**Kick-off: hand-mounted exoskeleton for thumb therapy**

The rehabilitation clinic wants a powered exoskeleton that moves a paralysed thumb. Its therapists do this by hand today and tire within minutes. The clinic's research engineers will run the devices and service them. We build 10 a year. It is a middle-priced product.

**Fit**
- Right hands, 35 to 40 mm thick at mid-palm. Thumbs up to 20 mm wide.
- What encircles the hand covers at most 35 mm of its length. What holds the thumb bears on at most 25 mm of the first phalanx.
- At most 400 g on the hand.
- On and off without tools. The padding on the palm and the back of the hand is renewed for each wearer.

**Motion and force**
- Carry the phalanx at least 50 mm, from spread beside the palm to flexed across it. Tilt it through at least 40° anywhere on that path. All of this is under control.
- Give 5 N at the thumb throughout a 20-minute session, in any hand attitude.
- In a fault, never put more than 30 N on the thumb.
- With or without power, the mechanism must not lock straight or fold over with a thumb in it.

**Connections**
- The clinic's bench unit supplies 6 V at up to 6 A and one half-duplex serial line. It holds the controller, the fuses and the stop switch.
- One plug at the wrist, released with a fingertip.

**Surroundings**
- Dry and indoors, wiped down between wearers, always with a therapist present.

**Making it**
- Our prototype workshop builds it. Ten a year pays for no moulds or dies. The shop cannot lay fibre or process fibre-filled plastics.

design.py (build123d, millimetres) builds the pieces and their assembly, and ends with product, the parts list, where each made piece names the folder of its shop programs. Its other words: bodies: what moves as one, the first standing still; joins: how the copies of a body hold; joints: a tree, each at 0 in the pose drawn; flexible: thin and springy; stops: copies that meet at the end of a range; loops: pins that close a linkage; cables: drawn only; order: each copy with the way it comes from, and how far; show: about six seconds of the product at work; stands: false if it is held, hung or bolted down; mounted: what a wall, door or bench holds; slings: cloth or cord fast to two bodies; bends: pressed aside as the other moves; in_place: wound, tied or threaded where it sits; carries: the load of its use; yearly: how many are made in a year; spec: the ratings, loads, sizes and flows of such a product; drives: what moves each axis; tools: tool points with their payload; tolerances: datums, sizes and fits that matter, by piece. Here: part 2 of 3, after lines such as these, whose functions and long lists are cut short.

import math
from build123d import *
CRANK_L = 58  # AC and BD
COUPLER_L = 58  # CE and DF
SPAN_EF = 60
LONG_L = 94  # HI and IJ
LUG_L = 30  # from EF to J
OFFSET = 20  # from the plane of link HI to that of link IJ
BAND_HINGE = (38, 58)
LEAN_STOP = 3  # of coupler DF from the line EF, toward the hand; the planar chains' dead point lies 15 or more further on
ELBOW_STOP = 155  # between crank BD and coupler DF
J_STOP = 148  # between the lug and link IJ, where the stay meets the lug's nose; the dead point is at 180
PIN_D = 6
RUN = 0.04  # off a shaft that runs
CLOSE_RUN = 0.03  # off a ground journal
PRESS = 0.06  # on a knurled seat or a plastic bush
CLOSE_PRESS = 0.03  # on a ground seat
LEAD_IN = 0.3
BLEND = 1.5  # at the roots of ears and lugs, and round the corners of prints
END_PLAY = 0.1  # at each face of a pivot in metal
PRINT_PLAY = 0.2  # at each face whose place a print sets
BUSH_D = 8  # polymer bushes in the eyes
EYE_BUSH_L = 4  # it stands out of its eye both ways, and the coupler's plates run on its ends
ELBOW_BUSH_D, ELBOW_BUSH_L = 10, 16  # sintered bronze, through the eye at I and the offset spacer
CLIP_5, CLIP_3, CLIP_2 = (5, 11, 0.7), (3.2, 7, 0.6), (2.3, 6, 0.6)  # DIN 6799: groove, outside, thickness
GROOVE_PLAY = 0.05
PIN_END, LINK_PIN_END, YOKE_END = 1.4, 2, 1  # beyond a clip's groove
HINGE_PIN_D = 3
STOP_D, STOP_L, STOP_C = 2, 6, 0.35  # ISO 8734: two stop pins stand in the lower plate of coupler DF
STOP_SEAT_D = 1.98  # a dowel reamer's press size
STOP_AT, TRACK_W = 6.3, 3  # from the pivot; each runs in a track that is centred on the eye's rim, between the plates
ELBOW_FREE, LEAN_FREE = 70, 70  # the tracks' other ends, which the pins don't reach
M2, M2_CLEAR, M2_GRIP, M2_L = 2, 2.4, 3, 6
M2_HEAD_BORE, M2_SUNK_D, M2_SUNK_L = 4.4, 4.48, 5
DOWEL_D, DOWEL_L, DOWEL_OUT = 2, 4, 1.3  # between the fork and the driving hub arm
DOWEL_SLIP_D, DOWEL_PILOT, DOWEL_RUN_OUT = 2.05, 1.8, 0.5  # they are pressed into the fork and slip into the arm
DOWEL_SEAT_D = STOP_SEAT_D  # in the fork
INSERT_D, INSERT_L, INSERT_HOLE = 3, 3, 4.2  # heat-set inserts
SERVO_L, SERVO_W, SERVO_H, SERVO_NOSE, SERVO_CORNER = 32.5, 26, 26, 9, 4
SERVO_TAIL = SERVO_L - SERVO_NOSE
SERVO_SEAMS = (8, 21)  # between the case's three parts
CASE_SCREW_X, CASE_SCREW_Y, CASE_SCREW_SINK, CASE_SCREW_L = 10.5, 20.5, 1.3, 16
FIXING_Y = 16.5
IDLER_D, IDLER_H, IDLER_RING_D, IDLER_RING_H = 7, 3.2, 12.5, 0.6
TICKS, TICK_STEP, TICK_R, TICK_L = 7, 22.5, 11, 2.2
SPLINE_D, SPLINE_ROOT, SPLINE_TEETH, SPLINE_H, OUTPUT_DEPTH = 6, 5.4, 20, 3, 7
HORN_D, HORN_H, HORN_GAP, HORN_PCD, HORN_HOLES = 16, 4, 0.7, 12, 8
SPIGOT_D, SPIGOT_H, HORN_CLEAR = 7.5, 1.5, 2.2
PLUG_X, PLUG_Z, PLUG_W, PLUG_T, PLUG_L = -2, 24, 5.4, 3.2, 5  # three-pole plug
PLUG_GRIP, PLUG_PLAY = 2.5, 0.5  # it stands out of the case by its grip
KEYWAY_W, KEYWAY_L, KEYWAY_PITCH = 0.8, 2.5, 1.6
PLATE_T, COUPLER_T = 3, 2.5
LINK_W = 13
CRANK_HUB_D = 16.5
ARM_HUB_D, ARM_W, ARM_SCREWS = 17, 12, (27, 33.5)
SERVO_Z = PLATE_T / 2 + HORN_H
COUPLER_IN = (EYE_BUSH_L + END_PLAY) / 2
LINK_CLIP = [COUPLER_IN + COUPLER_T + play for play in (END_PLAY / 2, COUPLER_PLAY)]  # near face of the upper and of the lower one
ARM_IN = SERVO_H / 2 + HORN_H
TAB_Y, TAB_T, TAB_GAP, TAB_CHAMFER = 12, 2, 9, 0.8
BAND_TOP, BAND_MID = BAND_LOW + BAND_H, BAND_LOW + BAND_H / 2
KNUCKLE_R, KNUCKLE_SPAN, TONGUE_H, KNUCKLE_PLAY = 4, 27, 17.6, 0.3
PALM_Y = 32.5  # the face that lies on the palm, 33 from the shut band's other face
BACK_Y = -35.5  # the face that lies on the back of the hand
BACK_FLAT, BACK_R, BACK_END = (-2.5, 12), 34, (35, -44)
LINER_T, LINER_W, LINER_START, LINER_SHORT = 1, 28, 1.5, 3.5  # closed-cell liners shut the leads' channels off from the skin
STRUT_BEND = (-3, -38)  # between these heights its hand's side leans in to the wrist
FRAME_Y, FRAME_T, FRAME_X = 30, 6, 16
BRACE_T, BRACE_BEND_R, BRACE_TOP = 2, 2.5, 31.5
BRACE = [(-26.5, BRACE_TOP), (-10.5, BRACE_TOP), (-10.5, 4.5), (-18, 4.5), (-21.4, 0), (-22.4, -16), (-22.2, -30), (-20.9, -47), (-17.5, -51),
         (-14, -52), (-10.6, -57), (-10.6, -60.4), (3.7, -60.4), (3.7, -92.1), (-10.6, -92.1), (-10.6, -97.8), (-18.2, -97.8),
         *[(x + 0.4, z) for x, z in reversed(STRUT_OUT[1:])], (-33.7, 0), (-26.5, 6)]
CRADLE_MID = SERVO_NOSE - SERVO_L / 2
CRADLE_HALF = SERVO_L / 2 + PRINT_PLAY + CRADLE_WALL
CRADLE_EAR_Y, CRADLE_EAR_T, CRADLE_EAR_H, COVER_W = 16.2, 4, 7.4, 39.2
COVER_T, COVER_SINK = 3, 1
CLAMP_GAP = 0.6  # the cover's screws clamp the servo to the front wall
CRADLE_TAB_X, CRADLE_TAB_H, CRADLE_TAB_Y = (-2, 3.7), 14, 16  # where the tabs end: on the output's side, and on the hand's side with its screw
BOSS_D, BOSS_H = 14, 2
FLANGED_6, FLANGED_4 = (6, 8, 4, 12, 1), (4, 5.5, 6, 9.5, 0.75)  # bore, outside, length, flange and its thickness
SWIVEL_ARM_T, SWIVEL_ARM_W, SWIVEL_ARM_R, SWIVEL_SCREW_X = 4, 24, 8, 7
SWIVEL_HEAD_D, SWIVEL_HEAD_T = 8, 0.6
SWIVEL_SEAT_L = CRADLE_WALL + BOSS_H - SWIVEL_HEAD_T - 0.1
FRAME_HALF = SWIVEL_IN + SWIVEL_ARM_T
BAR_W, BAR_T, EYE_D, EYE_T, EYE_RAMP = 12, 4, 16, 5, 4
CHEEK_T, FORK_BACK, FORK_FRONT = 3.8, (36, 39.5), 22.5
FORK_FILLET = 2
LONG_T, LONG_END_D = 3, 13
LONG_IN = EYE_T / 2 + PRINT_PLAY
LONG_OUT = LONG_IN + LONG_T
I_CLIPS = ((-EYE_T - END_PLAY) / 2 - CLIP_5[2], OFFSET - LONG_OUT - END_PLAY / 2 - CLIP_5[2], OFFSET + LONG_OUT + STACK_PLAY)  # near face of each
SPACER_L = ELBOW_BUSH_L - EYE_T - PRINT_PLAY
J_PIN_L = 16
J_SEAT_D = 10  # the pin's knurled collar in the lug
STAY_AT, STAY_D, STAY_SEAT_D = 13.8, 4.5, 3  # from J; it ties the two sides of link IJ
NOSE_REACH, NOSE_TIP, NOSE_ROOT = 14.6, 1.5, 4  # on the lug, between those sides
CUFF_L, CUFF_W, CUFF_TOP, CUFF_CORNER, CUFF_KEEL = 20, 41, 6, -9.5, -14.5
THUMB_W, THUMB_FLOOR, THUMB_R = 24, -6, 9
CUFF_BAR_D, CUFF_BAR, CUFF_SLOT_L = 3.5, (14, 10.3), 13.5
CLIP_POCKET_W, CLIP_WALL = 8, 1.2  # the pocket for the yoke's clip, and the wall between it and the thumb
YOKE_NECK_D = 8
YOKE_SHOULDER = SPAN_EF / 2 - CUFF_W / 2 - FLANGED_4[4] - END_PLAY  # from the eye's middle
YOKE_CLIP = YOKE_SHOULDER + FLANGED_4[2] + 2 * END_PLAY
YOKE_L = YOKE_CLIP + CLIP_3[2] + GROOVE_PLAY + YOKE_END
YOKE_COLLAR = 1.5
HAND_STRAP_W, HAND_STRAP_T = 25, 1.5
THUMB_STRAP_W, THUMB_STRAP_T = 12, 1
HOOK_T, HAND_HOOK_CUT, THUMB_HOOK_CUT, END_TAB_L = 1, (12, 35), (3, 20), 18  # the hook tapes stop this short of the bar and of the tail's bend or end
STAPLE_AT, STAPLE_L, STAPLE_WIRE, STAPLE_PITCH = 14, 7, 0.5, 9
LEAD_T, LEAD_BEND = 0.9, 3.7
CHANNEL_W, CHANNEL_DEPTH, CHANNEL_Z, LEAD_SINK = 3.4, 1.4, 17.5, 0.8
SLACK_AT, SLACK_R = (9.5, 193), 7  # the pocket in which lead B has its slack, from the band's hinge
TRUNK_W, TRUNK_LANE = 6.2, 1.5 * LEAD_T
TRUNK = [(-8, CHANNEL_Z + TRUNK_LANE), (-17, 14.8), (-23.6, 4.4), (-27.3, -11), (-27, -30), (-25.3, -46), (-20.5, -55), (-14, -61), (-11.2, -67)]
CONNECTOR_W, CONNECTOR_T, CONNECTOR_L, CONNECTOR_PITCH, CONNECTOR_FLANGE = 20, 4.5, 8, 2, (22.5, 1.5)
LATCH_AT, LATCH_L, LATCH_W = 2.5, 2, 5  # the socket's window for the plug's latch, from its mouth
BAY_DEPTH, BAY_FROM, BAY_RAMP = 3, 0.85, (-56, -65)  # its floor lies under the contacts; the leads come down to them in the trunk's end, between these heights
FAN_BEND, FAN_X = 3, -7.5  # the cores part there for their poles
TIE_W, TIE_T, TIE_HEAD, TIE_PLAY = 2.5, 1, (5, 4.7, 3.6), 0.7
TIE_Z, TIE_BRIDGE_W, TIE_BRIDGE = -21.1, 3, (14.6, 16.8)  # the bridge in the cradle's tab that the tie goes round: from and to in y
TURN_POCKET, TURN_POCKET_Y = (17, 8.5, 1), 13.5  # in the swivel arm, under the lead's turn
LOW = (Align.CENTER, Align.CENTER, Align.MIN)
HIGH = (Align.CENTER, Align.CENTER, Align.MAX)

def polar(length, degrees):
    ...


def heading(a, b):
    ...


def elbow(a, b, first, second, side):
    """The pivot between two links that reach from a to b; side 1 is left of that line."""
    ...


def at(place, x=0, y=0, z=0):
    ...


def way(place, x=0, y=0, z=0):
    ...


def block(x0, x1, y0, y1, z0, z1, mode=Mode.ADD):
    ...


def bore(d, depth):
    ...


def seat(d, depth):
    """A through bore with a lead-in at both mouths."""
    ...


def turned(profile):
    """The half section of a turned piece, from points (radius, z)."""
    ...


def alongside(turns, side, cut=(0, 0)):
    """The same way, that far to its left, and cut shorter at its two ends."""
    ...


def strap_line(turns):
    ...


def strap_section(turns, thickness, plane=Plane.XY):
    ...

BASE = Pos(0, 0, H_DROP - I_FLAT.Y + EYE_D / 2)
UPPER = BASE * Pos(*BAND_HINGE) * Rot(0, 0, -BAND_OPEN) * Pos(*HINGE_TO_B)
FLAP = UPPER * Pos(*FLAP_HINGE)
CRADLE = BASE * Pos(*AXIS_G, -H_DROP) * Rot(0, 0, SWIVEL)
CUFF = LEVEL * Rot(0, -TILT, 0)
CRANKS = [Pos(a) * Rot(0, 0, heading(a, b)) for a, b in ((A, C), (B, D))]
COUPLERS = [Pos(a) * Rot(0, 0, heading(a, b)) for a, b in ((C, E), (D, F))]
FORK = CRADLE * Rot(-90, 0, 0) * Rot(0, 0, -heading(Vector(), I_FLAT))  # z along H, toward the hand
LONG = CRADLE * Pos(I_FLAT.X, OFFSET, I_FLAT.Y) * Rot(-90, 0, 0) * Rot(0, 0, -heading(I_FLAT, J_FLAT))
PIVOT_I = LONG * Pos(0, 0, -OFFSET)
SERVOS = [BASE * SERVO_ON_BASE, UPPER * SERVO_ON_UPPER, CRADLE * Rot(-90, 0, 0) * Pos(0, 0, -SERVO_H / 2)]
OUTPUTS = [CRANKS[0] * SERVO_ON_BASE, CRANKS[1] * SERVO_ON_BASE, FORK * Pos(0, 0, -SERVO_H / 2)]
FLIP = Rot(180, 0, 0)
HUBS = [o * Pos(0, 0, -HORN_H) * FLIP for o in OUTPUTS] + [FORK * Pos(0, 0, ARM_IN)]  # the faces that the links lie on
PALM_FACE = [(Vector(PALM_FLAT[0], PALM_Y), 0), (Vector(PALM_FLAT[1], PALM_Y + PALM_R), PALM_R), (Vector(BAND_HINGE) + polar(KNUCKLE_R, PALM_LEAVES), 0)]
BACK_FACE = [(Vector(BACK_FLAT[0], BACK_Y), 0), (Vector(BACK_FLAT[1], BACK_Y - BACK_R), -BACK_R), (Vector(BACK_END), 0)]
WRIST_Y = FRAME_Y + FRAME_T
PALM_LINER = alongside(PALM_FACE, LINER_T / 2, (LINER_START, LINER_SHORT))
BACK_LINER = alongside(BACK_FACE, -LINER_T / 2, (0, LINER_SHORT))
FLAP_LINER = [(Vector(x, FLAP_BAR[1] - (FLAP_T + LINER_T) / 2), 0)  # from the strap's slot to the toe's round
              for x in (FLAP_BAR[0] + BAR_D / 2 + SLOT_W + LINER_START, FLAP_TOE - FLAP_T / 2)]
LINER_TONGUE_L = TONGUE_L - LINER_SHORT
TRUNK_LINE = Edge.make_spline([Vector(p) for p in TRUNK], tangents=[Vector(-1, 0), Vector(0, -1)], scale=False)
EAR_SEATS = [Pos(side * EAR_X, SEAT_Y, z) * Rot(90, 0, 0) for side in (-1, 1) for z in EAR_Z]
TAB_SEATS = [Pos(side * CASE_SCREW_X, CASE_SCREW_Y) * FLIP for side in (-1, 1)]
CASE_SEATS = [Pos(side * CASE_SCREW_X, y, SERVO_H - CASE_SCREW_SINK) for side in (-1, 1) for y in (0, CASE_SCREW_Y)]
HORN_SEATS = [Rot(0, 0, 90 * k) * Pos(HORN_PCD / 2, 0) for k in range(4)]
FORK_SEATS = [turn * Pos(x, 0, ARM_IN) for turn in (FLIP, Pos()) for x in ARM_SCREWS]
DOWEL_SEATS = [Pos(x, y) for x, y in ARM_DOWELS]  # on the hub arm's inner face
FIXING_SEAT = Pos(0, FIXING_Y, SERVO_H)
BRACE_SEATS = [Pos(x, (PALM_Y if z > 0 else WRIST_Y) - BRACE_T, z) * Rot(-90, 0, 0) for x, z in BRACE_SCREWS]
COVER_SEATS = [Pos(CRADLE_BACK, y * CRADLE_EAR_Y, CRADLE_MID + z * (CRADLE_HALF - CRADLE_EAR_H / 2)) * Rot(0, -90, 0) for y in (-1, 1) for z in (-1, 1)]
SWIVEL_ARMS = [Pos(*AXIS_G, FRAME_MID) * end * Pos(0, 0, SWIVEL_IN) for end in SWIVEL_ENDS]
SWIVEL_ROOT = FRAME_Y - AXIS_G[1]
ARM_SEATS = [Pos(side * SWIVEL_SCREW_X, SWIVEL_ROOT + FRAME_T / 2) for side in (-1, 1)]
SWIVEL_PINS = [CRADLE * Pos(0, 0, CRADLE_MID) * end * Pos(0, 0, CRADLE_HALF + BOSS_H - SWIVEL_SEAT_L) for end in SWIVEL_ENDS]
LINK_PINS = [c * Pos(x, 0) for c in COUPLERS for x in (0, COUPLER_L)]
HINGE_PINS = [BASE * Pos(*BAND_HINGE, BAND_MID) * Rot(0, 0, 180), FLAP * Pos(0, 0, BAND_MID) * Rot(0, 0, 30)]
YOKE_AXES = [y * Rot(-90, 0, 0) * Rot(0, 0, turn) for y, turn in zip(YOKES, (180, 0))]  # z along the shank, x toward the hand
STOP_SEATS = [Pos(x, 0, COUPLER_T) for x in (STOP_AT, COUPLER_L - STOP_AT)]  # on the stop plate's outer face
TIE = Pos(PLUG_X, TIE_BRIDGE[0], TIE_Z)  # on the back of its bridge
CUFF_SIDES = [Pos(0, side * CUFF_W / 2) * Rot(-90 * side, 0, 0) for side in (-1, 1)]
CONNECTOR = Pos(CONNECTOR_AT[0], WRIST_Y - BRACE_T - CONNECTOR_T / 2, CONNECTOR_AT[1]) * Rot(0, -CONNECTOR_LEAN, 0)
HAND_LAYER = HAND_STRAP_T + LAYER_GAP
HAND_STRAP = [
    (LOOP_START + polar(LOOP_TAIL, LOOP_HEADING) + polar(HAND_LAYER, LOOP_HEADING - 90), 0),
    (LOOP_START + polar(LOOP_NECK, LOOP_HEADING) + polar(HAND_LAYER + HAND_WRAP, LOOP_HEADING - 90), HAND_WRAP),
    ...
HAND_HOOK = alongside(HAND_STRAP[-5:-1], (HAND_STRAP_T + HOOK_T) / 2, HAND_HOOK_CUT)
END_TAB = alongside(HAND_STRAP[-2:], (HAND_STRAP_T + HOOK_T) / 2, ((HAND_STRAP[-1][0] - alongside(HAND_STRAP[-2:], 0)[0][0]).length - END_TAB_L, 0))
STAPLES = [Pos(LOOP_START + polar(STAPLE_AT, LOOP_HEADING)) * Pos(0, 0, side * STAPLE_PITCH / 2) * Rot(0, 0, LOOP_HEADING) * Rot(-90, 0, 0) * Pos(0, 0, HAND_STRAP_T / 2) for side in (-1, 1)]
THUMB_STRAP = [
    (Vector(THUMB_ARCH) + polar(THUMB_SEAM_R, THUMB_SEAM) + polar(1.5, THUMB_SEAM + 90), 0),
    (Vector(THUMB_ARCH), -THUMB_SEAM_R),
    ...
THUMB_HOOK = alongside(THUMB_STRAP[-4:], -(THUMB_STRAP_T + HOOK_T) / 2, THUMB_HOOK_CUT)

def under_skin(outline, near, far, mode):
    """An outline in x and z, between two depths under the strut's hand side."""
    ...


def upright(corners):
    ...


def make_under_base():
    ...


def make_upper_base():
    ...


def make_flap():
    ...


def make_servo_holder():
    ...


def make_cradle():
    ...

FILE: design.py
def make_cradle_cover():
    with BuildPart() as cover:
        with BuildSketch(Plane.YZ.offset(-SERVO_W / 2)) as plate:
            with Locations((0, CRADLE_MID)):
                Rectangle(COVER_W, 2 * CRADLE_HALF)
                chamfer(plate.vertices(), 1)
            with Locations([(side * COVER_W / 2, -CRADLE_EAR_T) for side in (-1, 1)]):
                RectangleRounded(COVER_W - 2 * CRADLE_TAB_Y, 2 * CRADLE_EAR_H, 1.5, mode=Mode.SUBTRACT)
        extrude(amount=-COVER_T)
        with Locations([s * Pos(0, 0, CLAMP_GAP + COVER_T) for s in COVER_SEATS]):
            bore(M2_CLEAR, COVER_T)
            bore(M2_HEAD_BORE, COVER_SINK)
    return cover.part


def make_swivel_arm():
    with BuildPart() as arm:
        with BuildSketch():
            Circle(SWIVEL_ARM_R)
            lean = math.degrees(math.atan2(SWIVEL_ARM_W / 2 - SWIVEL_ARM_R, SWIVEL_ROOT))
            flank = [polar(SWIVEL_ARM_R, -lean), Vector(SWIVEL_ARM_W / 2, SWIVEL_ROOT), Vector(SWIVEL_ARM_W / 2, SWIVEL_ROOT + FRAME_T)]
            Polygon(*flank, *[(-p.X, p.Y) for p in reversed(flank)], align=None)
        extrude(amount=SWIVEL_ARM_T)
        with Locations((0, 0, SWIVEL_ARM_T)):
            seat(BUSH_D, SWIVEL_ARM_T)
        with Locations([s * Pos(0, 0, SWIVEL_ARM_T) for s in ARM_SEATS]):
            bore(M2_CLEAR, SWIVEL_ARM_T)
            bore(M2_HEAD_BORE, SWIVEL_ARM_T - M2_GRIP)
        with BuildSketch():
            with Locations((0, TURN_POCKET_Y)):
                RectangleRounded(*TURN_POCKET[:2], 3 * TURN_POCKET[2])
        extrude(amount=TURN_POCKET[2], mode=Mode.SUBTRACT)
    return arm.part


def spacer(d, hole, length):
    with BuildPart() as ring:
        Cylinder(d / 2, length, align=LOW)
        chamfer(ring.edges().filter_by(GeomType.CIRCLE), LEAD_IN)
        with Locations((0, 0, length)):
            seat(hole, length)
    return ring.part


def make_offset_spacer():
    return spacer(EYE_D, ELBOW_BUSH_D, SPACER_L)


def make_link_spacer():
    return spacer(LONG_END_D, PIN_D + END_PLAY, 2 * LONG_IN)


def make_thumb_cuff():
    half, bar_top = CUFF_W / 2, CUFF_BAR[1] + CUFF_BAR_D / 2
    with BuildPart() as cuff:
        with BuildSketch(Plane.YZ) as saddle:
            flank = [(EYE_T / 2, CUFF_KEEL - 2 * BLEND), (EYE_T / 2, CUFF_KEEL), (half, CUFF_CORNER), (half, CUFF_TOP)]
            Polygon(*flank, *[(-y, z) for y, z in reversed(flank)], align=None)
            fillet(saddle.vertices().filter_by(lambda v: v.Y > CUFF_KEEL - BLEND), BLEND)
            with Locations((0, THUMB_FLOOR + THUMB_W / 2 + 1)):
                RectangleRounded(THUMB_W, THUMB_W + 2, THUMB_R, mode=Mode.SUBTRACT)
        extrude(amount=CUFF_L / 2, both=True)
        chamfer(cuff.edges().group_by(Axis.X)[0] + cuff.edges().group_by(Axis.X)[-1], 0.5)
        # lug for J, with the nose that stops it short of the dead point
        with BuildSketch(Plane.XZ):
            with Locations((0, -LUG_L)):
                Circle(CUFF_L / 2)
                Rectangle(CUFF_L, LUG_L + CUFF_KEEL + 1, align=(Align.CENTER, Align.MIN))
            with Locations(Pos(0, -LUG_L) * Rot(0, 0, J_STOP + 90)):
                Polygon((CUFF_L / 3, STAY_D / 2), (NOSE_REACH, STAY_D / 2), (NOSE_REACH, STAY_D / 2 + NOSE_TIP), (CUFF_L / 3, STAY_D / 2 + NOSE_ROOT), align=None)
        extrude(amount=EYE_T / 2, both=True)
        with Locations(Pos(0, EYE_T / 2, -LUG_L) * Rot(-90, 0, 0)):
            seat(J_SEAT_D, EYE_T)
        # strap ears
        for side in (-1, 1):
            with BuildSketch(Plane.XZ.offset(side * CUFF_BAR[0])) as ear:
                with Locations((0, CUFF_TOP - 1)):
                    Rectangle(CUFF_L - 1, bar_top - CUFF_TOP + 1.2, align=(Align.CENTER, Align.MIN))
                fillet(ear.vertices().group_by(Axis.Y)[-1], 2.5)
                with Locations((0, CUFF_TOP)):
                    Rectangle(CUFF_SLOT_L, bar_top, align=(Align.CENTER, Align.MIN), mode=Mode.SUBTRACT)
            extrude(amount=CUFF_BAR_D / 2 + 0.1, both=True)
            with Locations((0, side * CUFF_BAR[0], CUFF_BAR[1])):
                Cylinder(CUFF_BAR_D / 2, CUFF_SLOT_L + 1, rotation=(0, 90, 0))
        # blind bores of the yokes; their clips slide in from the wrist's end
        bearing = FLANGED_4[2] - FLANGED_4[4] - PRINT_PLAY
        for side in (-1, 1):
            with BuildSketch(Plane.XZ.offset(side * (half - bearing))):
                with Locations((-CUFF_L / 2, 0)):
                    SlotCenterToCenter(CUFF_L, CLIP_POCKET_W)
            extrude(amount=side * (THUMB_W / 2 + CLIP_WALL - half + bearing), mode=Mode.SUBTRACT)
        with Locations(CUFF_SIDES):
            seat(FLANGED_4[1], bearing)
    return cuff.part


# ---------------------------------------------------------------- aluminium links
def horn_holes():
    with Locations((0, 0, PLATE_T)):
        seat(SPIGOT_D, PLATE_T)
        with PolarLocations(HORN_PCD / 2, HORN_HOLES):
            bore(HORN_CLEAR, PLATE_T)


def crank_flank():
    """The angle at which the crank's flanks leave its two round ends."""
    return math.degrees(math.acos((CRANK_HUB_D - LINK_W) / 2 / CRANK_L))


def track_ends(stop, free):
    """The angles of a track's two round ends. The stop pin meets the first when its own middle stands at the angle stop."""
    short = heading(Vector(), elbow(Vector(), Vector(STOP_AT, 0), LINK_W / 2, (TRACK_W - STOP_D) / 2, 1))
    return stop + math.copysign(short, free - stop), free


CRANK_TRACK, YOKE_TRACK = track_ends(ELBOW_STOP - 180, ELBOW_FREE - 180), track_ends(LEAN_STOP - 90, LEAN_FREE - 90)


def track(ends):
    with BuildSketch(mode=Mode.PRIVATE) as slot:
        SlotArc(Edge.make_three_point_arc(*[polar(LINK_W / 2, a) for a in (ends[0], sum(ends) / 2, ends[1])]), TRACK_W)
    return slot.sketch


def make_crank():
    with BuildPart() as crank:
        with BuildSketch():
            with BuildLine():
                hub = [polar(CRANK_HUB_D / 2, side * crank_flank()) for side in (1, -1)]
                eye = [Vector(CRANK_L, 0) + polar(LINK_W / 2, side * crank_flank()) for side in (1, -1)]
                ThreePointArc(hub[0], (-CRANK_HUB_D / 2, 0), hub[1])
                ThreePointArc(eye[0], (CRANK_L + LINK_W / 2, 0), eye[1])
                for a, b in zip(hub, eye):
                    Line(a, b)
            make_face()
            with Locations((CRANK_L, 0)):
                add(track(CRANK_TRACK), mode=Mode.SUBTRACT)
        extrude(amount=PLATE_T)
        horn_holes()
        with Locations((CRANK_L, 0, PLATE_T)):
            seat(BUSH_D, PLATE_T)
    return crank.part


def make_coupler_plate():
    with BuildPart() as plate:
        with BuildSketch():
            with Locations((COUPLER_L / 2, 0)):
                SlotCenterToCenter(COUPLER_L, LINK_W)
        extrude(amount=COUPLER_T)
        with Locations((0, 0, COUPLER_T), (COUPLER_L, 0, COUPLER_T)):
            seat(PIN_D, COUPLER_T)
    return plate.part


def make_stop_plate():
    """The lower plate of coupler DF."""
    with BuildPart() as plate:
        add(make_coupler_plate())
        with Locations(STOP_SEATS):
            bore(STOP_SEAT_D, COUPLER_T)
    return plate.part


def dowel_hole(d, depth):
    """Reamed past the dowel's end; it ends in the pilot drill's point."""
    bore(d, depth + DOWEL_RUN_OUT)
    with Locations((0, 0, -depth - DOWEL_RUN_OUT)):
        Cone(0, DOWEL_PILOT / 2, 0.3 * DOWEL_PILOT, align=HIGH, mode=Mode.SUBTRACT)


def make_hub_arm():
    with BuildPart() as arm:
        with BuildSketch():
            Circle(ARM_HUB_D / 2)
            with Locations((ARM_SCREWS[1] / 2, 0)):
                SlotCenterToCenter(ARM_SCREWS[1], ARM_W)
        extrude(amount=PLATE_T)
        horn_holes()
        with Locations([(x, 0, PLATE_T) for x in ARM_SCREWS]):
            bore(M2_CLEAR, PLATE_T)
        with Locations([s * FLIP for s in DOWEL_SEATS]):
            dowel_hole(DOWEL_SLIP_D, DOWEL_OUT)
    return arm.part


# Half of link HI seen on edge, in x and z, from the fork's back round one cheek to the eye.
FORK_PROFILE = [(FORK_BACK[0], ARM_IN - CHEEK_T), (FORK_FRONT, ARM_IN - CHEEK_T), (FORK_FRONT, ARM_IN), (FORK_BACK[1], ARM_IN), (FORK_BACK[1], BAR_T / 2),
                (LONG_L - EYE_D / 2 - EYE_RAMP, BAR_T / 2), (LONG_L - EYE_D / 2, EYE_T / 2), (LONG_L + EYE_D / 2, EYE_T / 2)]
FORK_CORNERS = [FORK_PROFILE[0], FORK_PROFILE[4]]


def make_forked_link():
    with BuildPart() as link:
        with BuildSketch(Plane.XZ) as side:
            with BuildLine():
                Polyline(*FORK_PROFILE, *[(x, -z) for x, z in reversed(FORK_PROFILE)], close=True)
            make_face()
            fillet(side.vertices().filter_by(lambda v: any(math.dist((v.X, abs(v.Y)), p) < 0.01 for p in FORK_CORNERS)), FORK_FILLET)
        extrude(amount=EYE_D, both=True)
        with BuildSketch():
            Rectangle(LONG_L, BAR_W, align=(Align.MIN, Align.CENTER))
            with Locations((LONG_L, 0)):
                Circle(EYE_D / 2)
        extrude(amount=2 * ARM_IN, both=True, mode=Mode.INTERSECT)
        with Locations((LONG_L, 0, EYE_T / 2)):
            seat(ELBOW_BUSH_D, EYE_T)
        with Locations(FORK_SEATS):
            bore(M2, CHEEK_T + FORK_FILLET)
        in_cheek, in_back = [FLIP * Pos(0, 0, ARM_IN) * s for s in DOWEL_SEATS]
        with Locations(in_cheek):
            bore(DOWEL_SEAT_D, CHEEK_T)
        with Locations(in_back):
            dowel_hole(DOWEL_SEAT_D, DOWEL_L - DOWEL_OUT)
    return link.part


LONG_BORES = [(0, PIN_D), (LONG_L - STAY_AT, STAY_SEAT_D), (LONG_L, BUSH_D)]


def make_long_link():
    with BuildPart() as link:
        with BuildSketch():
            with Locations((LONG_L / 2, 0)):
                Rectangle(LONG_L, BAR_W)
            with Locations((0, 0), (LONG_L, 0)):
                Circle(LONG_END_D / 2)
        extrude(amount=LONG_T)
        for x, d in LONG_BORES:
            with Locations((x, 0, LONG_T)):
                seat(d, LONG_T)
    return link.part


def make_strut_cover():
    with BuildPart() as cover:
        under_skin(upright(BRACE), 0, BRACE_T, Mode.ADD)
        with Locations([s * Pos(0, 0, BRACE_T) for s in BRACE_SEATS]):
            bore(M2_CLEAR, BRACE_T)
            Cone(M2_CLEAR / 2, M2_SUNK_D / 2, (M2_SUNK_D - M2_CLEAR) / 2, align=HIGH, mode=Mode.SUBTRACT)
    return cover.part


def groove(radius, clip, start):
    """The four corners of a clip's groove in a shaft's profile."""
    end = start + clip[2] + GROOVE_PLAY
    return [(radius, start), (clip[0] / 2, start), (clip[0] / 2, end), (radius, end)]


YOKE_SHANK_R = (FLANGED_4[0] - RUN) / 2
YOKE_NECK = math.sqrt(LINK_W**2 - YOKE_NECK_D**2) / 2  # where the neck meets the eye


def make_yoke():
    with BuildPart() as yoke:
        with BuildSketch(Plane.XZ):
            with BuildLine():
                ThreePointArc((0, -LINK_W / 2), (LINK_W / 2, 0), (YOKE_NECK_D / 2, YOKE_NECK))
                Polyline((YOKE_NECK_D / 2, YOKE_NECK), (YOKE_NECK_D / 2, YOKE_SHOULDER), (YOKE_SHANK_R, YOKE_SHOULDER),
                         *groove(YOKE_SHANK_R, CLIP_3, YOKE_CLIP),
                         (YOKE_SHANK_R, YOKE_L - LEAD_IN), (YOKE_SHANK_R - LEAD_IN, YOKE_L), (0, YOKE_L), (0, -LINK_W / 2))
            make_face()
        revolve(axis=Axis.Z)
        for side in (-1, 1):
            block(-LINK_W, LINK_W, side * PLATE_T / 2, side * LINK_W, -LINK_W, YOKE_SHOULDER - YOKE_COLLAR, Mode.SUBTRACT)
        with BuildSketch(Plane.XZ):
            add(track(YOKE_TRACK))
        extrude(amount=PLATE_T, both=True, mode=Mode.SUBTRACT)
        with Locations(Pos(0, PLATE_T / 2) * Rot(-90, 0, 0)):
            seat(BUSH_D, PLATE_T)
    return yoke.part


# ---------------------------------------------------------------- turned pins
def pin_sizes(d, clip, grooves, end=PIN_END, seat_from=None):
    """A pin with clips: its running diameter, the clip, where its grooves start, its two ends, and where its press seat starts."""
    return d - (CLOSE_RUN if seat_from else RUN), clip, grooves, grooves[0] - end, grooves[-1] + clip[2] + GROOVE_PLAY + end, seat_from


HINGE_CLIP = KNUCKLE_SPAN / 2 + PRINT_PLAY
PIN_SEAT_D = PIN_D + CLOSE_PRESS
HINGE_PIN = pin_sizes(HINGE_PIN_D, CLIP_2, (-HINGE_CLIP - CLIP_2[2] - GROOVE_PLAY, HINGE_CLIP))
# The link pins are pressed into the coupler's upper plate up to their upper clip, the elbow pin into both sides of link IJ up to its middle one
LINK_PIN = pin_sizes(PIN_D, CLIP_5, (-LINK_CLIP[1] - CLIP_5[2] - GROOVE_PLAY, LINK_CLIP[0]), LINK_PIN_END, COUPLER_IN + END_PLAY)
ELBOW_PIN = pin_sizes(PIN_D, CLIP_5, tuple(z - GROOVE_PLAY / 2 for z in I_CLIPS), PIN_END, OFFSET - LONG_OUT + END_PLAY)


def grooved_pin(d, clip, grooves, low, top, seat_from):
    r, upper = d / 2, PIN_SEAT_D / 2 if seat_from else d / 2
    step = [(r, seat_from), (upper, seat_from + END_PLAY)] if seat_from else []
    with BuildPart() as pin:
        revolve(turned([(0, low), (r - LEAD_IN, low), (r, low + LEAD_IN), *[p for z in grooves[:-1] for p in groove(r, clip, z)], *step,
                        *groove(upper, clip, grooves[-1]), (upper, top - LEAD_IN), (upper - LEAD_IN, top), (0, top)]), Axis.Z)
    return pin.part


def make_link_pin():
    return grooved_pin(*LINK_PIN)


def make_hinge_pin():
    return grooved_pin(*HINGE_PIN)


def make_elbow_pin():
    return grooved_pin(*ELBOW_PIN)


SWIVEL_CLIP = SWIVEL_SEAT_L + FRAME_HALF - CRADLE_HALF - BOSS_H + 2 * PRINT_PLAY
SWIVEL_TOP = SWIVEL_CLIP + CLIP_5[2] + GROOVE_PLAY + PIN_END
JOURNAL_R, SEAT_R = (PIN_D - RUN) / 2, (PIN_D + PRESS) / 2
SWIVEL_PROFILE = [(JOURNAL_R - LEAD_IN, SWIVEL_TOP), (JOURNAL_R, SWIVEL_TOP - LEAD_IN), (JOURNAL_R, SWIVEL_SEAT_L),
                  (SEAT_R, SWIVEL_SEAT_L - 0.1), (SEAT_R, 0), (SWIVEL_HEAD_D / 2, 0), (SWIVEL_HEAD_D / 2, -SWIVEL_HEAD_T)]


def make_swivel_pin():
    """Its knurled seat is pressed into the cradle from inside; the servo then shuts the head in."""
    with BuildPart() as pin:
        revolve(turned([(0, SWIVEL_TOP), *SWIVEL_PROFILE[:2], *reversed(groove(JOURNAL_R, CLIP_5, SWIVEL_CLIP)), *SWIVEL_PROFILE[2:], (0, -SWIVEL_HEAD_T)]), Axis.Z)
    return pin.part


def collared(d, length, collar_d, collar_l):
    """Half of a pin with a collar in its middle, from one end."""
    return [(d / 2 - LEAD_IN, length / 2), (d / 2, length / 2 - LEAD_IN), (d / 2, collar_l / 2), (collar_d / 2 - LEAD_IN, collar_l / 2), (collar_d / 2, collar_l / 2 - LEAD_IN)]


LUG_PROFILE = collared(PIN_D - CLOSE_RUN, J_PIN_L, J_SEAT_D + PRESS, 2 * LONG_IN - END_PLAY)
STAY_PROFILE = collared(STAY_SEAT_D + PRESS, 2 * LONG_OUT, STAY_D, 2 * LONG_IN)


def collared_pin(half):
    with BuildPart() as pin:
        revolve(turned([(0, half[0][1]), *half, *[(r, -z) for r, z in reversed(half)], (0, -half[0][1])]), Axis.Z)
    return pin.part


def make_lug_pin():
    """Its knurled collar is pressed into the lug; both sides of link IJ run on its ends."""
    return collared_pin(LUG_PROFILE)


def make_link_stay():
    """Both sides of link IJ are pressed onto its knurled ends, up to the shoulders."""
    return collared_pin(STAY_PROFILE)


# ---------------------------------------------------------------- straps and liners
def tape(turns, thickness, width):
    with BuildPart() as strap:
        extrude(strap_section(turns, thickness), amount=width / 2, both=True)
    return strap.part


def make_hand_strap():
    return tape(HAND_STRAP, HAND_STRAP_T, HAND_STRAP_W)


def make_hand_hook_tape():
    return tape(HAND_HOOK, HOOK_T, HAND_STRAP_W)


def make_end_tab():
    return tape(END_TAB, HOOK_T, HAND_STRAP_W)


def make_thumb_strap():
    return tape(THUMB_STRAP, THUMB_STRAP_T, THUMB_STRAP_W)


def make_thumb_hook_tape():
    return tape(THUMB_HOOK, HOOK_T, THUMB_STRAP_W)


def make_palm_liner():
    """Its end is as narrow as the hinge's tongue, on which it lies."""
    with BuildPart() as liner:
        extrude(strap_section(PALM_LINER, LINER_T), amount=TONGUE_H / 2, both=True)
        extrude(strap_section(alongside(PALM_LINER, 0, (0, LINER_TONGUE_L)), LINER_T), amount=LINER_W / 2, both=True)
    return liner.part


def make_back_liner():
    return tape(BACK_LINER, LINER_T, LINER_W)


def make_flap_liner():
    return tape(FLAP_LINER, LINER_T, LINER_W)


# ---------------------------------------------------------------- bought parts
def spline(play=0.0):
    with BuildSketch() as teeth:
        Polygon(*[polar((SPLINE_ROOT if k % 2 else SPLINE_D) / 2 + play, 180 * k / SPLINE_TEETH) for k in range(2 * SPLINE_TEETH)], align=None)
    return teeth.sketch

def make_servo_case():
    with BuildPart() as case:
        with BuildSketch() as plan:
            with Locations((0, SERVO_L / 2 - SERVO_NOSE)):
                Rectangle(SERVO_W, SERVO_L)
            chamfer(plan.vertices().group_by(Axis.Y)[0], SERVO_CORNER)
            fillet(plan.vertices().filter_by(lambda v: v.Y < 0), SERVO_CORNER)
            fillet(plan.vertices().group_by(Axis.Y)[-1], 1)
        extrude(amount=SERVO_H)
        chamfer(case.edges().group_by(Axis.Z)[0] + case.edges().group_by(Axis.Z)[-1], 0.4)
        for z in SERVO_SEAMS:
            with BuildSketch(Plane.XY.offset(z)):
                add(plan.sketch)
                offset(amount=-0.25, mode=Mode.SUBTRACT)
            extrude(amount=0.3, mode=Mode.SUBTRACT)
        with Locations((0, 0, SERVO_H)):
            Cylinder(IDLER_RING_D / 2, IDLER_RING_H, align=LOW)
            Cylinder(IDLER_D / 2, IDLER_H, align=LOW)
        chamfer(case.edges().group_by(Axis.Z)[-1], LEAD_IN)
        with Locations((0, 0, SERVO_H + IDLER_H)):
            bore(2.5, 6)
        with Locations((0, 0, SERVO_H)):
            with PolarLocations(TICK_R, TICKS, 90 - TICK_STEP * (TICKS - 1) / 2, TICK_STEP * TICKS):
                Box(TICK_L, 0.35, 0.5, mode=Mode.SUBTRACT)
        with Locations([s * Pos(0, 0, CASE_SCREW_SINK) for s in CASE_SEATS]):
            bore(3.5, CASE_SCREW_SINK)
            bore(1.6, CASE_SCREW_SINK + CASE_SCREW_L + 1)
        with Locations(*TAB_SEATS, Pos(0, FIXING_Y) * FLIP, FIXING_SEAT):
            bore(M2, 5.5)
        with Locations(FIXING_SEAT):
            Cone(M2 / 2, M2 / 2 + LEAD_IN, LEAD_IN, align=HIGH, mode=Mode.SUBTRACT)
        with Locations(FLIP):
            bore(SPLINE_D + RUN, OUTPUT_DEPTH)
        block(PLUG_X - PLUG_W / 2, PLUG_X + PLUG_W / 2, SERVO_TAIL - PLUG_L, SERVO_TAIL, PLUG_Z - PLUG_T / 2, PLUG_Z + PLUG_T / 2, Mode.SUBTRACT)
        with Locations([(PLUG_X + k * KEYWAY_PITCH, SERVO_TAIL, SERVO_H) for k in (-1, 0, 1)]):
            Box(KEYWAY_W, 2 * KEYWAY_L, PLUG_T, mode=Mode.SUBTRACT)
    return case.part


def make_servo_output():
    with BuildPart() as output:
        Cylinder(SPLINE_D / 2, OUTPUT_DEPTH - END_PLAY / 2, align=LOW)
        extrude(spline(), amount=-SPLINE_H)
        with Locations(Pos(0, 0, -SPLINE_H) * FLIP):
            bore(3, 6)
    return output.part


def hub_disc():
    """What horn and idler hub share. Origin: the face that the link lies on."""
    Cylinder(HORN_D / 2, HORN_H - HORN_GAP, align=HIGH)
    with BuildPart(mode=Mode.PRIVATE) as spigot:
        Cylinder((SPIGOT_D - RUN) / 2, SPIGOT_H, align=LOW)
        chamfer(spigot.edges().group_by(Axis.Z)[-1], LEAD_IN)
    add(spigot.part)
    with PolarLocations(HORN_PCD / 2, HORN_HOLES):
        bore(M2, HORN_H)
    with PolarLocations(HORN_D / 2, HORN_HOLES, 180 / HORN_HOLES):
        bore(1.6, HORN_H)
    with Locations((0, 0, SPIGOT_H)):
        bore(6.2, SPIGOT_H)
    bore(3.2, HORN_H)


def make_servo_horn():
    with BuildPart() as horn:
        hub_disc()
        extrude(spline(0.01).moved(Pos(0, 0, -HORN_H)), amount=SPLINE_H, mode=Mode.SUBTRACT)
    return horn.part


def make_idler_hub():
    with BuildPart() as hub:
        hub_disc()
        with Locations(Pos(0, 0, -HORN_H) * FLIP):
            bore(IDLER_D + 2 * RUN, IDLER_H + END_PLAY)
    return hub.part


def make_servo_plug():
    with BuildPart() as plug:
        block(-(PLUG_W + PRESS) / 2, (PLUG_W + PRESS) / 2, -PLUG_L, PLUG_GRIP, -PLUG_T / 2, PLUG_T / 2)
        block(-(PLUG_W + PLUG_PLAY) / 2, (PLUG_W + PLUG_PLAY) / 2, PLUG_GRIP - 1, PLUG_GRIP, -PLUG_T / 2, SERVO_H - PLUG_Z)  # grip
        block(0.1 - KEYWAY_W / 2, KEYWAY_W / 2 - 0.1, 0.1 - KEYWAY_L, PLUG_GRIP, 0, SERVO_H - PLUG_Z)  # key
    return plug.part


def make_base_connector():
    with BuildPart() as socket:
        block(0, CONNECTOR_L, -CONNECTOR_T / 2, CONNECTOR_T / 2, -CONNECTOR_W / 2, CONNECTOR_W / 2)
        block(0, CONNECTOR_L - 3, 0.6 - CONNECTOR_T / 2, CONNECTOR_T / 2 - 0.6, 0.6 - CONNECTOR_W / 2, CONNECTOR_W / 2 - 0.6, Mode.SUBTRACT)
        block(CONNECTOR_L - CONNECTOR_FLANGE[1], CONNECTOR_L, -CONNECTOR_T / 2, CONNECTOR_T / 2, -CONNECTOR_FLANGE[0] / 2, CONNECTOR_FLANGE[0] / 2)
        block(0, CONNECTOR_L - 3, 0, -CONNECTOR_T, 5, 7, Mode.SUBTRACT)  # keyway
        block(LATCH_AT - LATCH_L / 2, LATCH_AT + LATCH_L / 2, 0, -CONNECTOR_T, -LATCH_W / 2, LATCH_W / 2, Mode.SUBTRACT)
        with Locations([(CONNECTOR_L / 2, 0, k * CONNECTOR_PITCH) for k in range(-4, 5)]):
            Box(CONNECTOR_L - 2, 0.5, 0.5)
    return socket.part


def bush(d, outside, length):
    """Outside as sold, over size for its H7 seat; the bore is reamed H7 after pressing. The faces on both sides of the eye shut it in."""
    with BuildPart() as sleeve:
        Cylinder((outside + PRESS) / 2, length, align=LOW)
        chamfer(sleeve.edges().group_by(Axis.Z)[-1], LEAD_IN)
        with Locations((0, 0, length)):
            bore(d, length)
    return sleeve.part


def flanged_bush(d, outside, length, flange, flange_t):
    """Its flange seats on z = 0, the body goes down."""
    with BuildPart() as sleeve:
        with Locations((0, 0, flange_t - length)):
            Cylinder(outside / 2, length, align=LOW)
        chamfer(sleeve.edges().filter_by(GeomType.CIRCLE).sort_by(Axis.Z)[0], 0.5, 0.5 * math.tan(math.radians(30)), reference=sleeve.faces().filter_by(GeomType.CYLINDER)[0])
        Cylinder(flange / 2, flange_t, align=LOW)
        Cylinder(d / 2, 3 * length, mode=Mode.SUBTRACT)
        rims = sleeve.edges().filter_by(GeomType.CIRCLE).group_by(Axis.Z)[-1].sort_by(SortBy.RADIUS)
        chamfer(rims[0], 0.3 * flange_t)
        fillet(rims[-1], 0.2 * flange_t)
    return sleeve.part


def make_eye_bush():
    return bush(PIN_D, BUSH_D, EYE_BUSH_L)


def make_lug_bush():
    return bush(PIN_D, BUSH_D, LONG_T)


def make_elbow_bush():
    with BuildPart() as sleeve:
        Cylinder(ELBOW_BUSH_D / 2, ELBOW_BUSH_L, align=LOW)
        Cylinder(PIN_D / 2, 3 * ELBOW_BUSH_L, mode=Mode.SUBTRACT)
        chamfer(sleeve.edges().filter_by(GeomType.CIRCLE), LEAD_IN)
    return sleeve.part


def make_swivel_bush():
    return flanged_bush(*FLANGED_6)


def make_cuff_bush():
    return flanged_bush(*FLANGED_4)


def e_clip(d, outside, thickness):
    """Its mouth opens toward +x."""
    with BuildPart() as clip:
        with BuildSketch():
            Circle(outside / 2)
            Circle(d / 2, mode=Mode.SUBTRACT)
            Rectangle(outside, 0.82 * d, align=(Align.MIN, Align.CENTER), mode=Mode.SUBTRACT)
            for side in (-1, 1):
                with BuildLine():
                    corners = [polar(r, side * a) for r in (0.45 * d, (d + outside) / 4) for a in (80, 115, 150)]
                    ThreePointArc(corners[:3])
                    ThreePointArc(corners[3:])
                    Line(corners[0], corners[3])
                    Line(corners[2], corners[5])
                make_face(mode=Mode.SUBTRACT)
        extrude(amount=thickness)
    return clip.part


def make_link_clip():
    return e_clip(*CLIP_5)


def make_yoke_clip():
    return e_clip(*CLIP_3)


def make_hinge_clip():
    return e_clip(*CLIP_2)


def pan_screw(d, length, head_d, head_h):
    with BuildPart() as screw:
        Cylinder(head_d / 2, head_h, align=LOW)
        fillet(screw.edges().group_by(Axis.Z)[-1], head_h / 2)
        Cylinder(d / 2, length, align=HIGH)
        with Locations((0, 0, head_h)):
            for turn in (0, 90):
                Box(d, d / 4, head_h, rotation=(0, 0, turn), mode=Mode.SUBTRACT)
    return screw.part


def make_servo_screw():
    return pan_screw(M2, M2_L, 4, 1.6)


def make_horn_screw():
    return pan_screw(3, 5, 5.6, 2.4)


def make_case_screw():
    return pan_screw(1.6, CASE_SCREW_L, 3.2, 1.3)


def make_cap_screw():
    with BuildPart() as screw:
        Cylinder(1.9, M2, align=LOW)
        chamfer(screw.edges().group_by(Axis.Z)[-1], 0.15)
        Cylinder(M2 / 2, M2_L, align=HIGH)
        with BuildSketch(Plane.XY.offset(M2)):
            RegularPolygon(0.75, 6, major_radius=False)
        extrude(amount=-1.1, mode=Mode.SUBTRACT)
    return screw.part


def make_cover_screw():
    with BuildPart() as screw:
        Cone(M2 / 2, M2_SUNK_D / 2, (M2_SUNK_D - M2) / 2, align=HIGH)
        Cylinder(M2 / 2, M2_SUNK_L, align=HIGH)
        with BuildSketch():
            RegularPolygon(0.65, 6, major_radius=False)
        extrude(amount=-0.75, mode=Mode.SUBTRACT)
    return screw.part


def make_dowel():
    with BuildPart() as dowel:
        Cylinder(DOWEL_D / 2, DOWEL_L, align=LOW)
        chamfer(dowel.edges().filter_by(GeomType.CIRCLE), 0.2)
    return dowel.part


def make_stop_pin():
    with BuildPart() as pin:
        with Locations((0, 0, STOP_C)):
            Cylinder(STOP_D / 2, STOP_L - STOP_C, align=(Align.CENTER, Align.CENTER, Align.MIN))
        fillet(pin.edges().sort_by(Axis.Z)[-1], 0.08 * STOP_D)  # the end that is struck
        Cone(STOP_D / 2 - STOP_C * math.tan(math.radians(15)), STOP_D / 2, STOP_C, align=(Align.CENTER, Align.CENTER, Align.MIN))  # the lead
    return pin.part


def make_lead_tie():
    """As drawn tight round the cradle's bridge and lead H, with its tail cut off."""
    depth, head_x = TIE_BRIDGE[1] - TIE_BRIDGE[0] + LEAD_T, -(TIE_BRIDGE_W + TIE_T) / 2
    with BuildPart() as tie:
        with Locations((head_x, depth + TIE_HEAD[2] / 2)):
            Box(TIE_HEAD[0], TIE_HEAD[2], TIE_HEAD[1])
            fillet(tie.edges().filter_by(Axis.Y), TIE_T)
            Box(2 * TIE_T, TIE_HEAD[2], TIE_W + TIE_PLAY, mode=Mode.SUBTRACT)
            Box(TIE_T, TIE_HEAD[2], TIE_W + TIE_PLAY)
        with BuildSketch():
            with Locations((0, depth / 2)):
                RectangleRounded(TIE_BRIDGE_W + 2 * TIE_T, depth + 2 * TIE_T, TIE_T)
                Rectangle(TIE_BRIDGE_W, depth, mode=Mode.SUBTRACT)
        extrude(amount=TIE_W / 2, both=True)
    return tie.part


def make_insert():
    with BuildPart() as insert:
        Cylinder(INSERT_D / 2, INSERT_L, align=HIGH)
        bore(M2, INSERT_L)
    return insert.part


def make_staple():
    """As clinched through both layers of the strap's loop."""
    depth, wire = HAND_STRAP_T + HAND_LAYER, STAPLE_WIRE
    with BuildPart() as staple:
        with BuildSketch(Plane.XZ):
            with Locations((0, -depth / 2)):
                RectangleRounded(STAPLE_L + wire, depth + 2 * wire, wire)
                Rectangle(STAPLE_L - wire, depth, mode=Mode.SUBTRACT)
            with Locations((0, -depth)):
                Rectangle(1, depth, mode=Mode.SUBTRACT)
        extrude(amount=wire / 2, both=True)
    return staple.part


GRIP = Pos(0, 0, M2_GRIP)
BASE_SEATS = [s * e for s in SERVOS[:2] for e in EAR_SEATS] + [BASE * arm * s for arm in SWIVEL_ARMS for s in ARM_SEATS] + [CRADLE * s for s in COVER_SEATS]
LINK_SEATS = [hub * s for hub in HUBS for s in HORN_SEATS] + [FORK * s for s in FORK_SEATS]
SERVO_SEATS = [s * t for s in SERVOS[:2] for t in TAB_SEATS] + [SERVOS[2] * FIXING_SEAT]
BOTH = (Pos(), FLIP)
PLATES = [c * side * Pos(0, 0, COUPLER_IN) for c in COUPLERS for side in BOTH]
LINK_CLIPS = [pin * Rot(0, 0, 180 * (k % 2)) * side * Pos(0, 0, z) for k, pin in enumerate(LINK_PINS) for side, z in zip(BOTH, LINK_CLIP)]
ELBOW_CLIPS = [PIVOT_I * Pos(0, 0, z) * Rot(0, 0, 90) for z in I_CLIPS]
HINGE_CLIPS = [pin * side * Pos(0, 0, HINGE_CLIP) for pin in HINGE_PINS for side in BOTH]
SWIVEL_CLIPS = [pin * Pos(0, 0, SWIVEL_CLIP) * Rot(0, 0, 90) for pin in SWIVEL_PINS]
YOKE_CLIPS = [CUFF * side * Pos(0, 0, SPAN_EF / 2 - CUFF_W / 2 - YOKE_CLIP - CLIP_3[2]) for side in CUFF_SIDES]

if __name__ == "__main__":
    holder, case, output, horn, plug = make_servo_holder(), make_servo_case(), make_servo_output(), make_servo_horn(), make_servo_plug()
    crank, plate, arm, yoke, long_link = make_crank(), make_coupler_plate(), make_hub_arm(), make_yoke(), make_long_link()
    swivel_arm, swivel_pin, link_pin, hinge_pin = make_swivel_arm(), make_swivel_pin(), make_link_pin(), make_hinge_pin()
    eye_bush, swivel_bush, cuff_bush, lug_bush = make_eye_bush(), make_swivel_bush(), make_cuff_bush(), make_lug_bush()
    link_clip, yoke_clip, hinge_clip, staple = make_link_clip(), make_yoke_clip(), make_hinge_clip(), make_staple()
    cap_screw, servo_screw, horn_screw, case_screw = make_cap_screw(), make_servo_screw(), make_horn_screw(), make_case_screw()
    cover_screw, insert, dowel, stop_pin = make_cover_screw(), make_insert(), make_dowel(), make_stop_pin()
    assembly = Compound(children=[
        BASE * make_under_base(),  # Under base-1
        UPPER * make_upper_base(),  # Upper base-1
        FLAP * make_flap(),  # Base flap-1
        *[p * hinge_pin for p in HINGE_PINS],  # Hinge pin
        *[p * hinge_clip for p in HINGE_CLIPS],  # Hinge clip
        *[s * holder for s in SERVOS[:2]],  # Servo holder
        *[s * case for s in SERVOS],  # Servo case
        *[o * output for o in OUTPUTS],  # Servo output
        *[h * horn for h in HUBS[:3]],  # Servo horn
        HUBS[3] * make_idler_hub(),  # Idler hub-1
        *[h * horn_screw for h in HUBS[:3]],  # Horn screw
        *[s * c * case_screw for s in SERVOS for c in CASE_SEATS],  # Case screw
        *[s * Pos(PLUG_X, SERVO_TAIL, PLUG_Z) * plug for s in SERVOS],  # Servo plug
        BASE * CONNECTOR * make_base_connector(),  # Base connector-1
        BASE * make_strut_cover(),  # Strut cover-1
        BASE * Pos(0, 0, BAND_MID) * make_palm_liner(),  # Palm liner-1
        UPPER * Pos(0, 0, BAND_MID) * make_back_liner(),  # Back liner-1
        FLAP * Pos(0, 0, BAND_MID) * make_flap_liner(),  # Flap liner-1
        *[c * side * Pos(0, 0, -PLATE_T / 2) * crank for c, side in zip(CRANKS, reversed(BOTH))],  # Crank
        *[p * plate for p in PLATES[:3]],  # Coupler plate
        PLATES[3] * make_stop_plate(),  # Stop plate-1
        *[PLATES[3] * s * Pos(0, 0, -STOP_L) * stop_pin for s in STOP_SEATS],  # Stop pin
        *[p * link_pin for p in LINK_PINS],  # Link pin
        *[p * link_clip for p in LINK_CLIPS],  # Link clip
        *[p * Pos(0, 0, -EYE_BUSH_L / 2) * eye_bush for p in LINK_PINS],  # Eye bush
        *[y * yoke for y in YOKE_AXES],  # Yoke
        *[p * yoke_clip for p in YOKE_CLIPS],  # Yoke clip
        CUFF * make_thumb_cuff(),  # Thumb cuff-1
        *[CUFF * s * cuff_bush for s in CUFF_SIDES],  # Cuff bush
        *[BASE * a * swivel_arm for a in SWIVEL_ARMS],  # Swivel arm
        *[BASE * a * FLIP * swivel_bush for a in SWIVEL_ARMS],  # Swivel bush
        *[p * swivel_pin for p in SWIVEL_PINS],  # Swivel pin
        *[p * link_clip for p in SWIVEL_CLIPS],  # Swivel clip
        CRADLE * make_cradle(),  # Cradle-1
        CRADLE * make_cradle_cover(),  # Cradle cover-1
        CRADLE * TIE * make_lead_tie(),  # Lead tie-1
        *[h * arm for h in HUBS[2:]],  # Hub arm
        FORK * make_forked_link(),  # Forked link-1
        *[HUBS[2] * s * Pos(0, 0, DOWEL_OUT - DOWEL_L) * dowel for s in DOWEL_SEATS],  # Dowel
        *[LONG * side * Pos(0, 0, LONG_IN) * long_link for side in BOTH],  # Long link
        PIVOT_I * Pos(0, 0, -EYE_T / 2) * make_elbow_bush(),  # Elbow bush-1
        *[LONG * side * Pos(LONG_L, 0, LONG_IN) * lug_bush for side in BOTH],  # Lug bush
        LONG * Pos(LONG_L - STAY_AT, 0) * make_link_stay(),  # Link stay-1
        PIVOT_I * make_elbow_pin(),  # Elbow pin-1
        *[p * link_clip for p in ELBOW_CLIPS],  # Elbow clip
        PIVOT_I * Pos(0, 0, EYE_T / 2) * make_offset_spacer(),  # Offset spacer-1
        LONG * Pos(0, 0, -LONG_IN) * make_link_spacer(),  # Link spacer-1
        LONG * Pos(LONG_L, 0) * make_lug_pin(),  # Lug pin-1
        *[s * GRIP * cap_screw for s in BASE_SEATS[:-4]],  # Cap screw
        *[s * Pos(0, 0, CLAMP_GAP + COVER_T - COVER_SINK) * cap_screw for s in BASE_SEATS[-4:]],  # Cap screw
        *[s * GRIP * cap_screw for s in LINK_SEATS],  # Link screw
        *[s * Pos(0, 0, TAB_T) * servo_screw for s in SERVO_SEATS],  # Servo screw
        *[BASE * s * Pos(0, 0, BRACE_T) * cover_screw for s in BRACE_SEATS],  # Cover screw
        *[s * insert for s in BASE_SEATS + [BASE * s for s in BRACE_SEATS]],  # Insert
        BASE * Pos(0, 0, BAND_MID) * make_hand_strap(),  # Hand strap-1
        BASE * Pos(0, 0, BAND_MID) * make_hand_hook_tape(),  # Hand hook tape-1
        BASE * Pos(0, 0, BAND_MID) * make_end_tab(),  # End tab-1
        *[BASE * Pos(0, 0, BAND_MID) * s * staple for s in STAPLES],  # Staple
        CUFF * Plane.YZ.location * make_thumb_strap(),  # Thumb strap-1
        CUFF * Plane.YZ.location * make_thumb_hook_tape(),  # Thumb hook tape-1
    ])


# ---------------------------------------------------------------- product
def copies(name, *numbers):
    return [f"{name}-{n}" for n in numbers]


def some(name, first, last):
    return copies(name, *range(first, last + 1))


def made(name, material, finish, **more):
    return {name: {"folder": name.lower().replace(" ", "_"), "material": material, "finish": finish, **more}}


def tapped(place, d, pitch, depth):
    return {"male": False, "d": d, "pitch": pitch, "from": at(place), "to": at(place, z=-depth)}


def put(names, place=BASE, x=0, y=0, z=0):
    """A step of assembly: the copies come from that far off, in the coordinates of place."""
    move = Vector(way(place, x, y, z))
    return {"put": names if isinstance(names, list) else [names], "from": tuple(move.normalized()), "travel": move.length}


def hinge(name, on, moves, place, axis=(0, 0, 1), **more):
    return {"name": name, "type": "hinge", "on": on, "moves": moves, "at": at(place), "axis": way(place, *axis), **more}


def servo_steps(k):
    # the servo is sold with its case screws in
    return {"group": f"servo {k}", "steps": [
        {"put": [f"Servo case-{k}", f"Servo output-{k}"]},
        put(some("Case screw", 4 * k - 3, 4 * k), SERVOS[k - 1], z=25)]}


def crank_drive_steps(k):
    servo = SERVOS[k - 1]
    return [servo_steps(k),
            {"group": f"crank {k}", "steps": [{"put": [f"Crank-{k}"]}, put(f"Eye bush-{2 * k - 1}", z=-10)]},
            {"group": f"drive {k}", "steps": [
                {"put": [f"Servo holder-{k}"]},
                put(f"@servo {k}", servo, y=40),
                put(some("Servo screw", 2 * k - 1, 2 * k), z=-15),
                put(f"Servo plug-{k}", servo, y=15),
                put(f"Servo horn-{k}", z=-15),
                put(f"Horn screw-{k}", z=-15),
                put(f"@crank {k}", z=-15),
                put(some("Link screw", 4 * k - 3, 4 * k), z=-15)]}]


def clip_steps(name, places):
    return [put(f"{name}-{k}", place, x=-15) for k, place in enumerate(places, 1)]


def headed(pin, clip, places, number):
    """A pin takes one clip first, as a head."""
    return {"group": pin, "steps": [{"put": [pin]}, clip_steps(clip, places)[number - 1]]}


def coupler_steps(k, lower):
    pins = (2 * k - 1, 2 * k)
    return [*[headed(f"Link pin-{p}", "Link clip", LINK_CLIPS, 2 * p - 1) for p in pins],
            {"group": f"coupler {k}", "steps": [{"put": [f"Coupler plate-{2 * k - 1}"]}, *[put(f"@Link pin-{p}", z=20) for p in pins]]},
            put(f"@coupler {k}", z=20), put(lower, z=-15), *[clip_steps("Link clip", LINK_CLIPS)[2 * p - 1] for p in pins]]


def cornered(corners, radius=LEAD_BEND):
    """Points and directions of a lead that runs straight and bends round each corner."""
    points = [Vector(p) for p in corners]
    runs = [(b - a).normalized() for a, b in zip(points, points[1:])]
    out = [(points[0], runs[0])]
    for corner, into, onward in zip(points[1:], runs, runs[1:]):
        back = radius * math.tan(math.radians(into.get_angle(onward)) / 2)
        out += [(corner - into * back, into), (corner + onward * back, onward)]
    return out


def beside(curve, offset, shares):
    """Points and directions to the left of a smooth line."""
    return [(curve @ s + (curve % s).rotate(Axis.Z, 90) * offset, curve % s) for s in shares]


def down_the_strut(offset):
    """Along the trunk: out to the wrist with the strut, then down to the contacts' level."""
    out, ramps = [], ((*STRUT_BEND, WRIST_Y - PALM_Y), (*BAY_RAMP, CONNECTOR.position.Y - WRIST_LEAD_Y))
    for p, d in beside(TRUNK_LINE, offset, [k / 32 for k in range(32)]):
        rise = sum(height * min(max((p.Y - top) / (low - top), 0), 1) for top, low, height in ramps)
        slope = sum(height / (low - top) for top, low, height in ramps if low < p.Y < top)
        out.append((Vector(p.X, TRUNK_Y + rise, p.Y), Vector(d.X, slope * d.Y, d.Y)))
    return out


def along_band(face, side, shares):
    """Along a band's channel, toward the hinge if the shares rise."""
    return [(p + Vector(0, 0, CHANNEL_Z), d * math.copysign(1, shares[-1] - shares[0])) for p, d in beside(strap_line(face), side * LEAD_SINK, shares)]


def into_socket(pole, lane=None):
    """A core ends on its pole, 1 to 9 from above. Those that come down the wiring bay turn to it from their lane."""
    end, inward = (CONNECTOR * Pos(CONNECTOR_L, 0, (5 - pole) * CONNECTOR_PITCH)).position, Vector(way(CONNECTOR, x=1))
    if lane is None:
        return [(end + inward * LEAD_T, -inward), (end, -inward)]
    corner = end + inward * ((TRUNK[-1][0] + lane * LEAD_T - end.X) / inward.X)
    return cornered([corner + Vector(0, 0, 1), corner, end], FAN_BEND)[1:] + [(end, -inward)]


def on(body, place, points):
    return [[body, at(place, *p), way(place, *d.normalized())] for p, d in points]


def cores(through, across):
    """The three cores of a flat lead, side by side; it starts lying along across, and never twists."""
    wires, last = [[], [], []], Vector(through[0][2])
    across = (across - last * across.dot(last)).normalized()
    for body, point, direction in through:
        onward = Vector(direction)
        across = (across - (last + onward) * (across.dot(onward) / (1 + last.dot(onward)))).normalized()
        for k, wire in enumerate(wires):
            wire.append([body, tuple(Vector(point) + across * (k - 1) * LEAD_T), direction])
        last = onward
    return wires


PLUG_END, LEAD_Z = SERVO_TAIL + PLUG_GRIP, SERVO_Z + PLUG_Z
TRUNK_Y, WRIST_LEAD_Y = PALM_Y - BRACE_T - LEAD_SINK, WRIST_Y - BRACE_T - LEAD_SINK
LEAD_A = on("under base", BASE,
            cornered([(PLUG_X, PLUG_END, LEAD_Z), (PLUG_X, TRUNK_Y, LEAD_Z), *[(x, TRUNK_Y, TRUNK[0][1] + TRUNK_LANE) for x in (PLUG_X, TRUNK[0][0])]])[1:]
            + down_the_strut(-TRUNK_LANE))
LEAD_B = (on("upper base", UPPER,
             cornered([(-PLUG_X, -PLUG_END, LEAD_Z), (-PLUG_X, BACK_Y + LEAD_SINK, LEAD_Z), *[(x, BACK_Y + LEAD_SINK, CHANNEL_Z) for x in (-PLUG_X, BACK_FLAT[1])]])
             + along_band(BACK_FACE, 1, (0.4, 0.55, 0.7, 0.82)))
          + on("under base", BASE,
               [(Vector(BAND_HINGE) + polar(SLACK_AT[0] - SLACK_R + 1.2, SLACK_AT[1]) + Vector(0, 0, CHANNEL_Z), polar(1, SLACK_AT[1] + 90))]
               + along_band(PALM_FACE, -1, (0.86, 0.77, 0.7, 0.63, 0.56, 0.52)) + [(Vector(0, TRUNK_Y, CHANNEL_Z), Vector(-1, 0))]
               + down_the_strut(TRUNK_LANE)))
PLUG_Y, TIED_Y, TURN_Z = PLUG_Z - SERVO_H / 2, TIE_BRIDGE[1] + LEAD_T / 2, -PLUG_END - 3 * LEAD_T
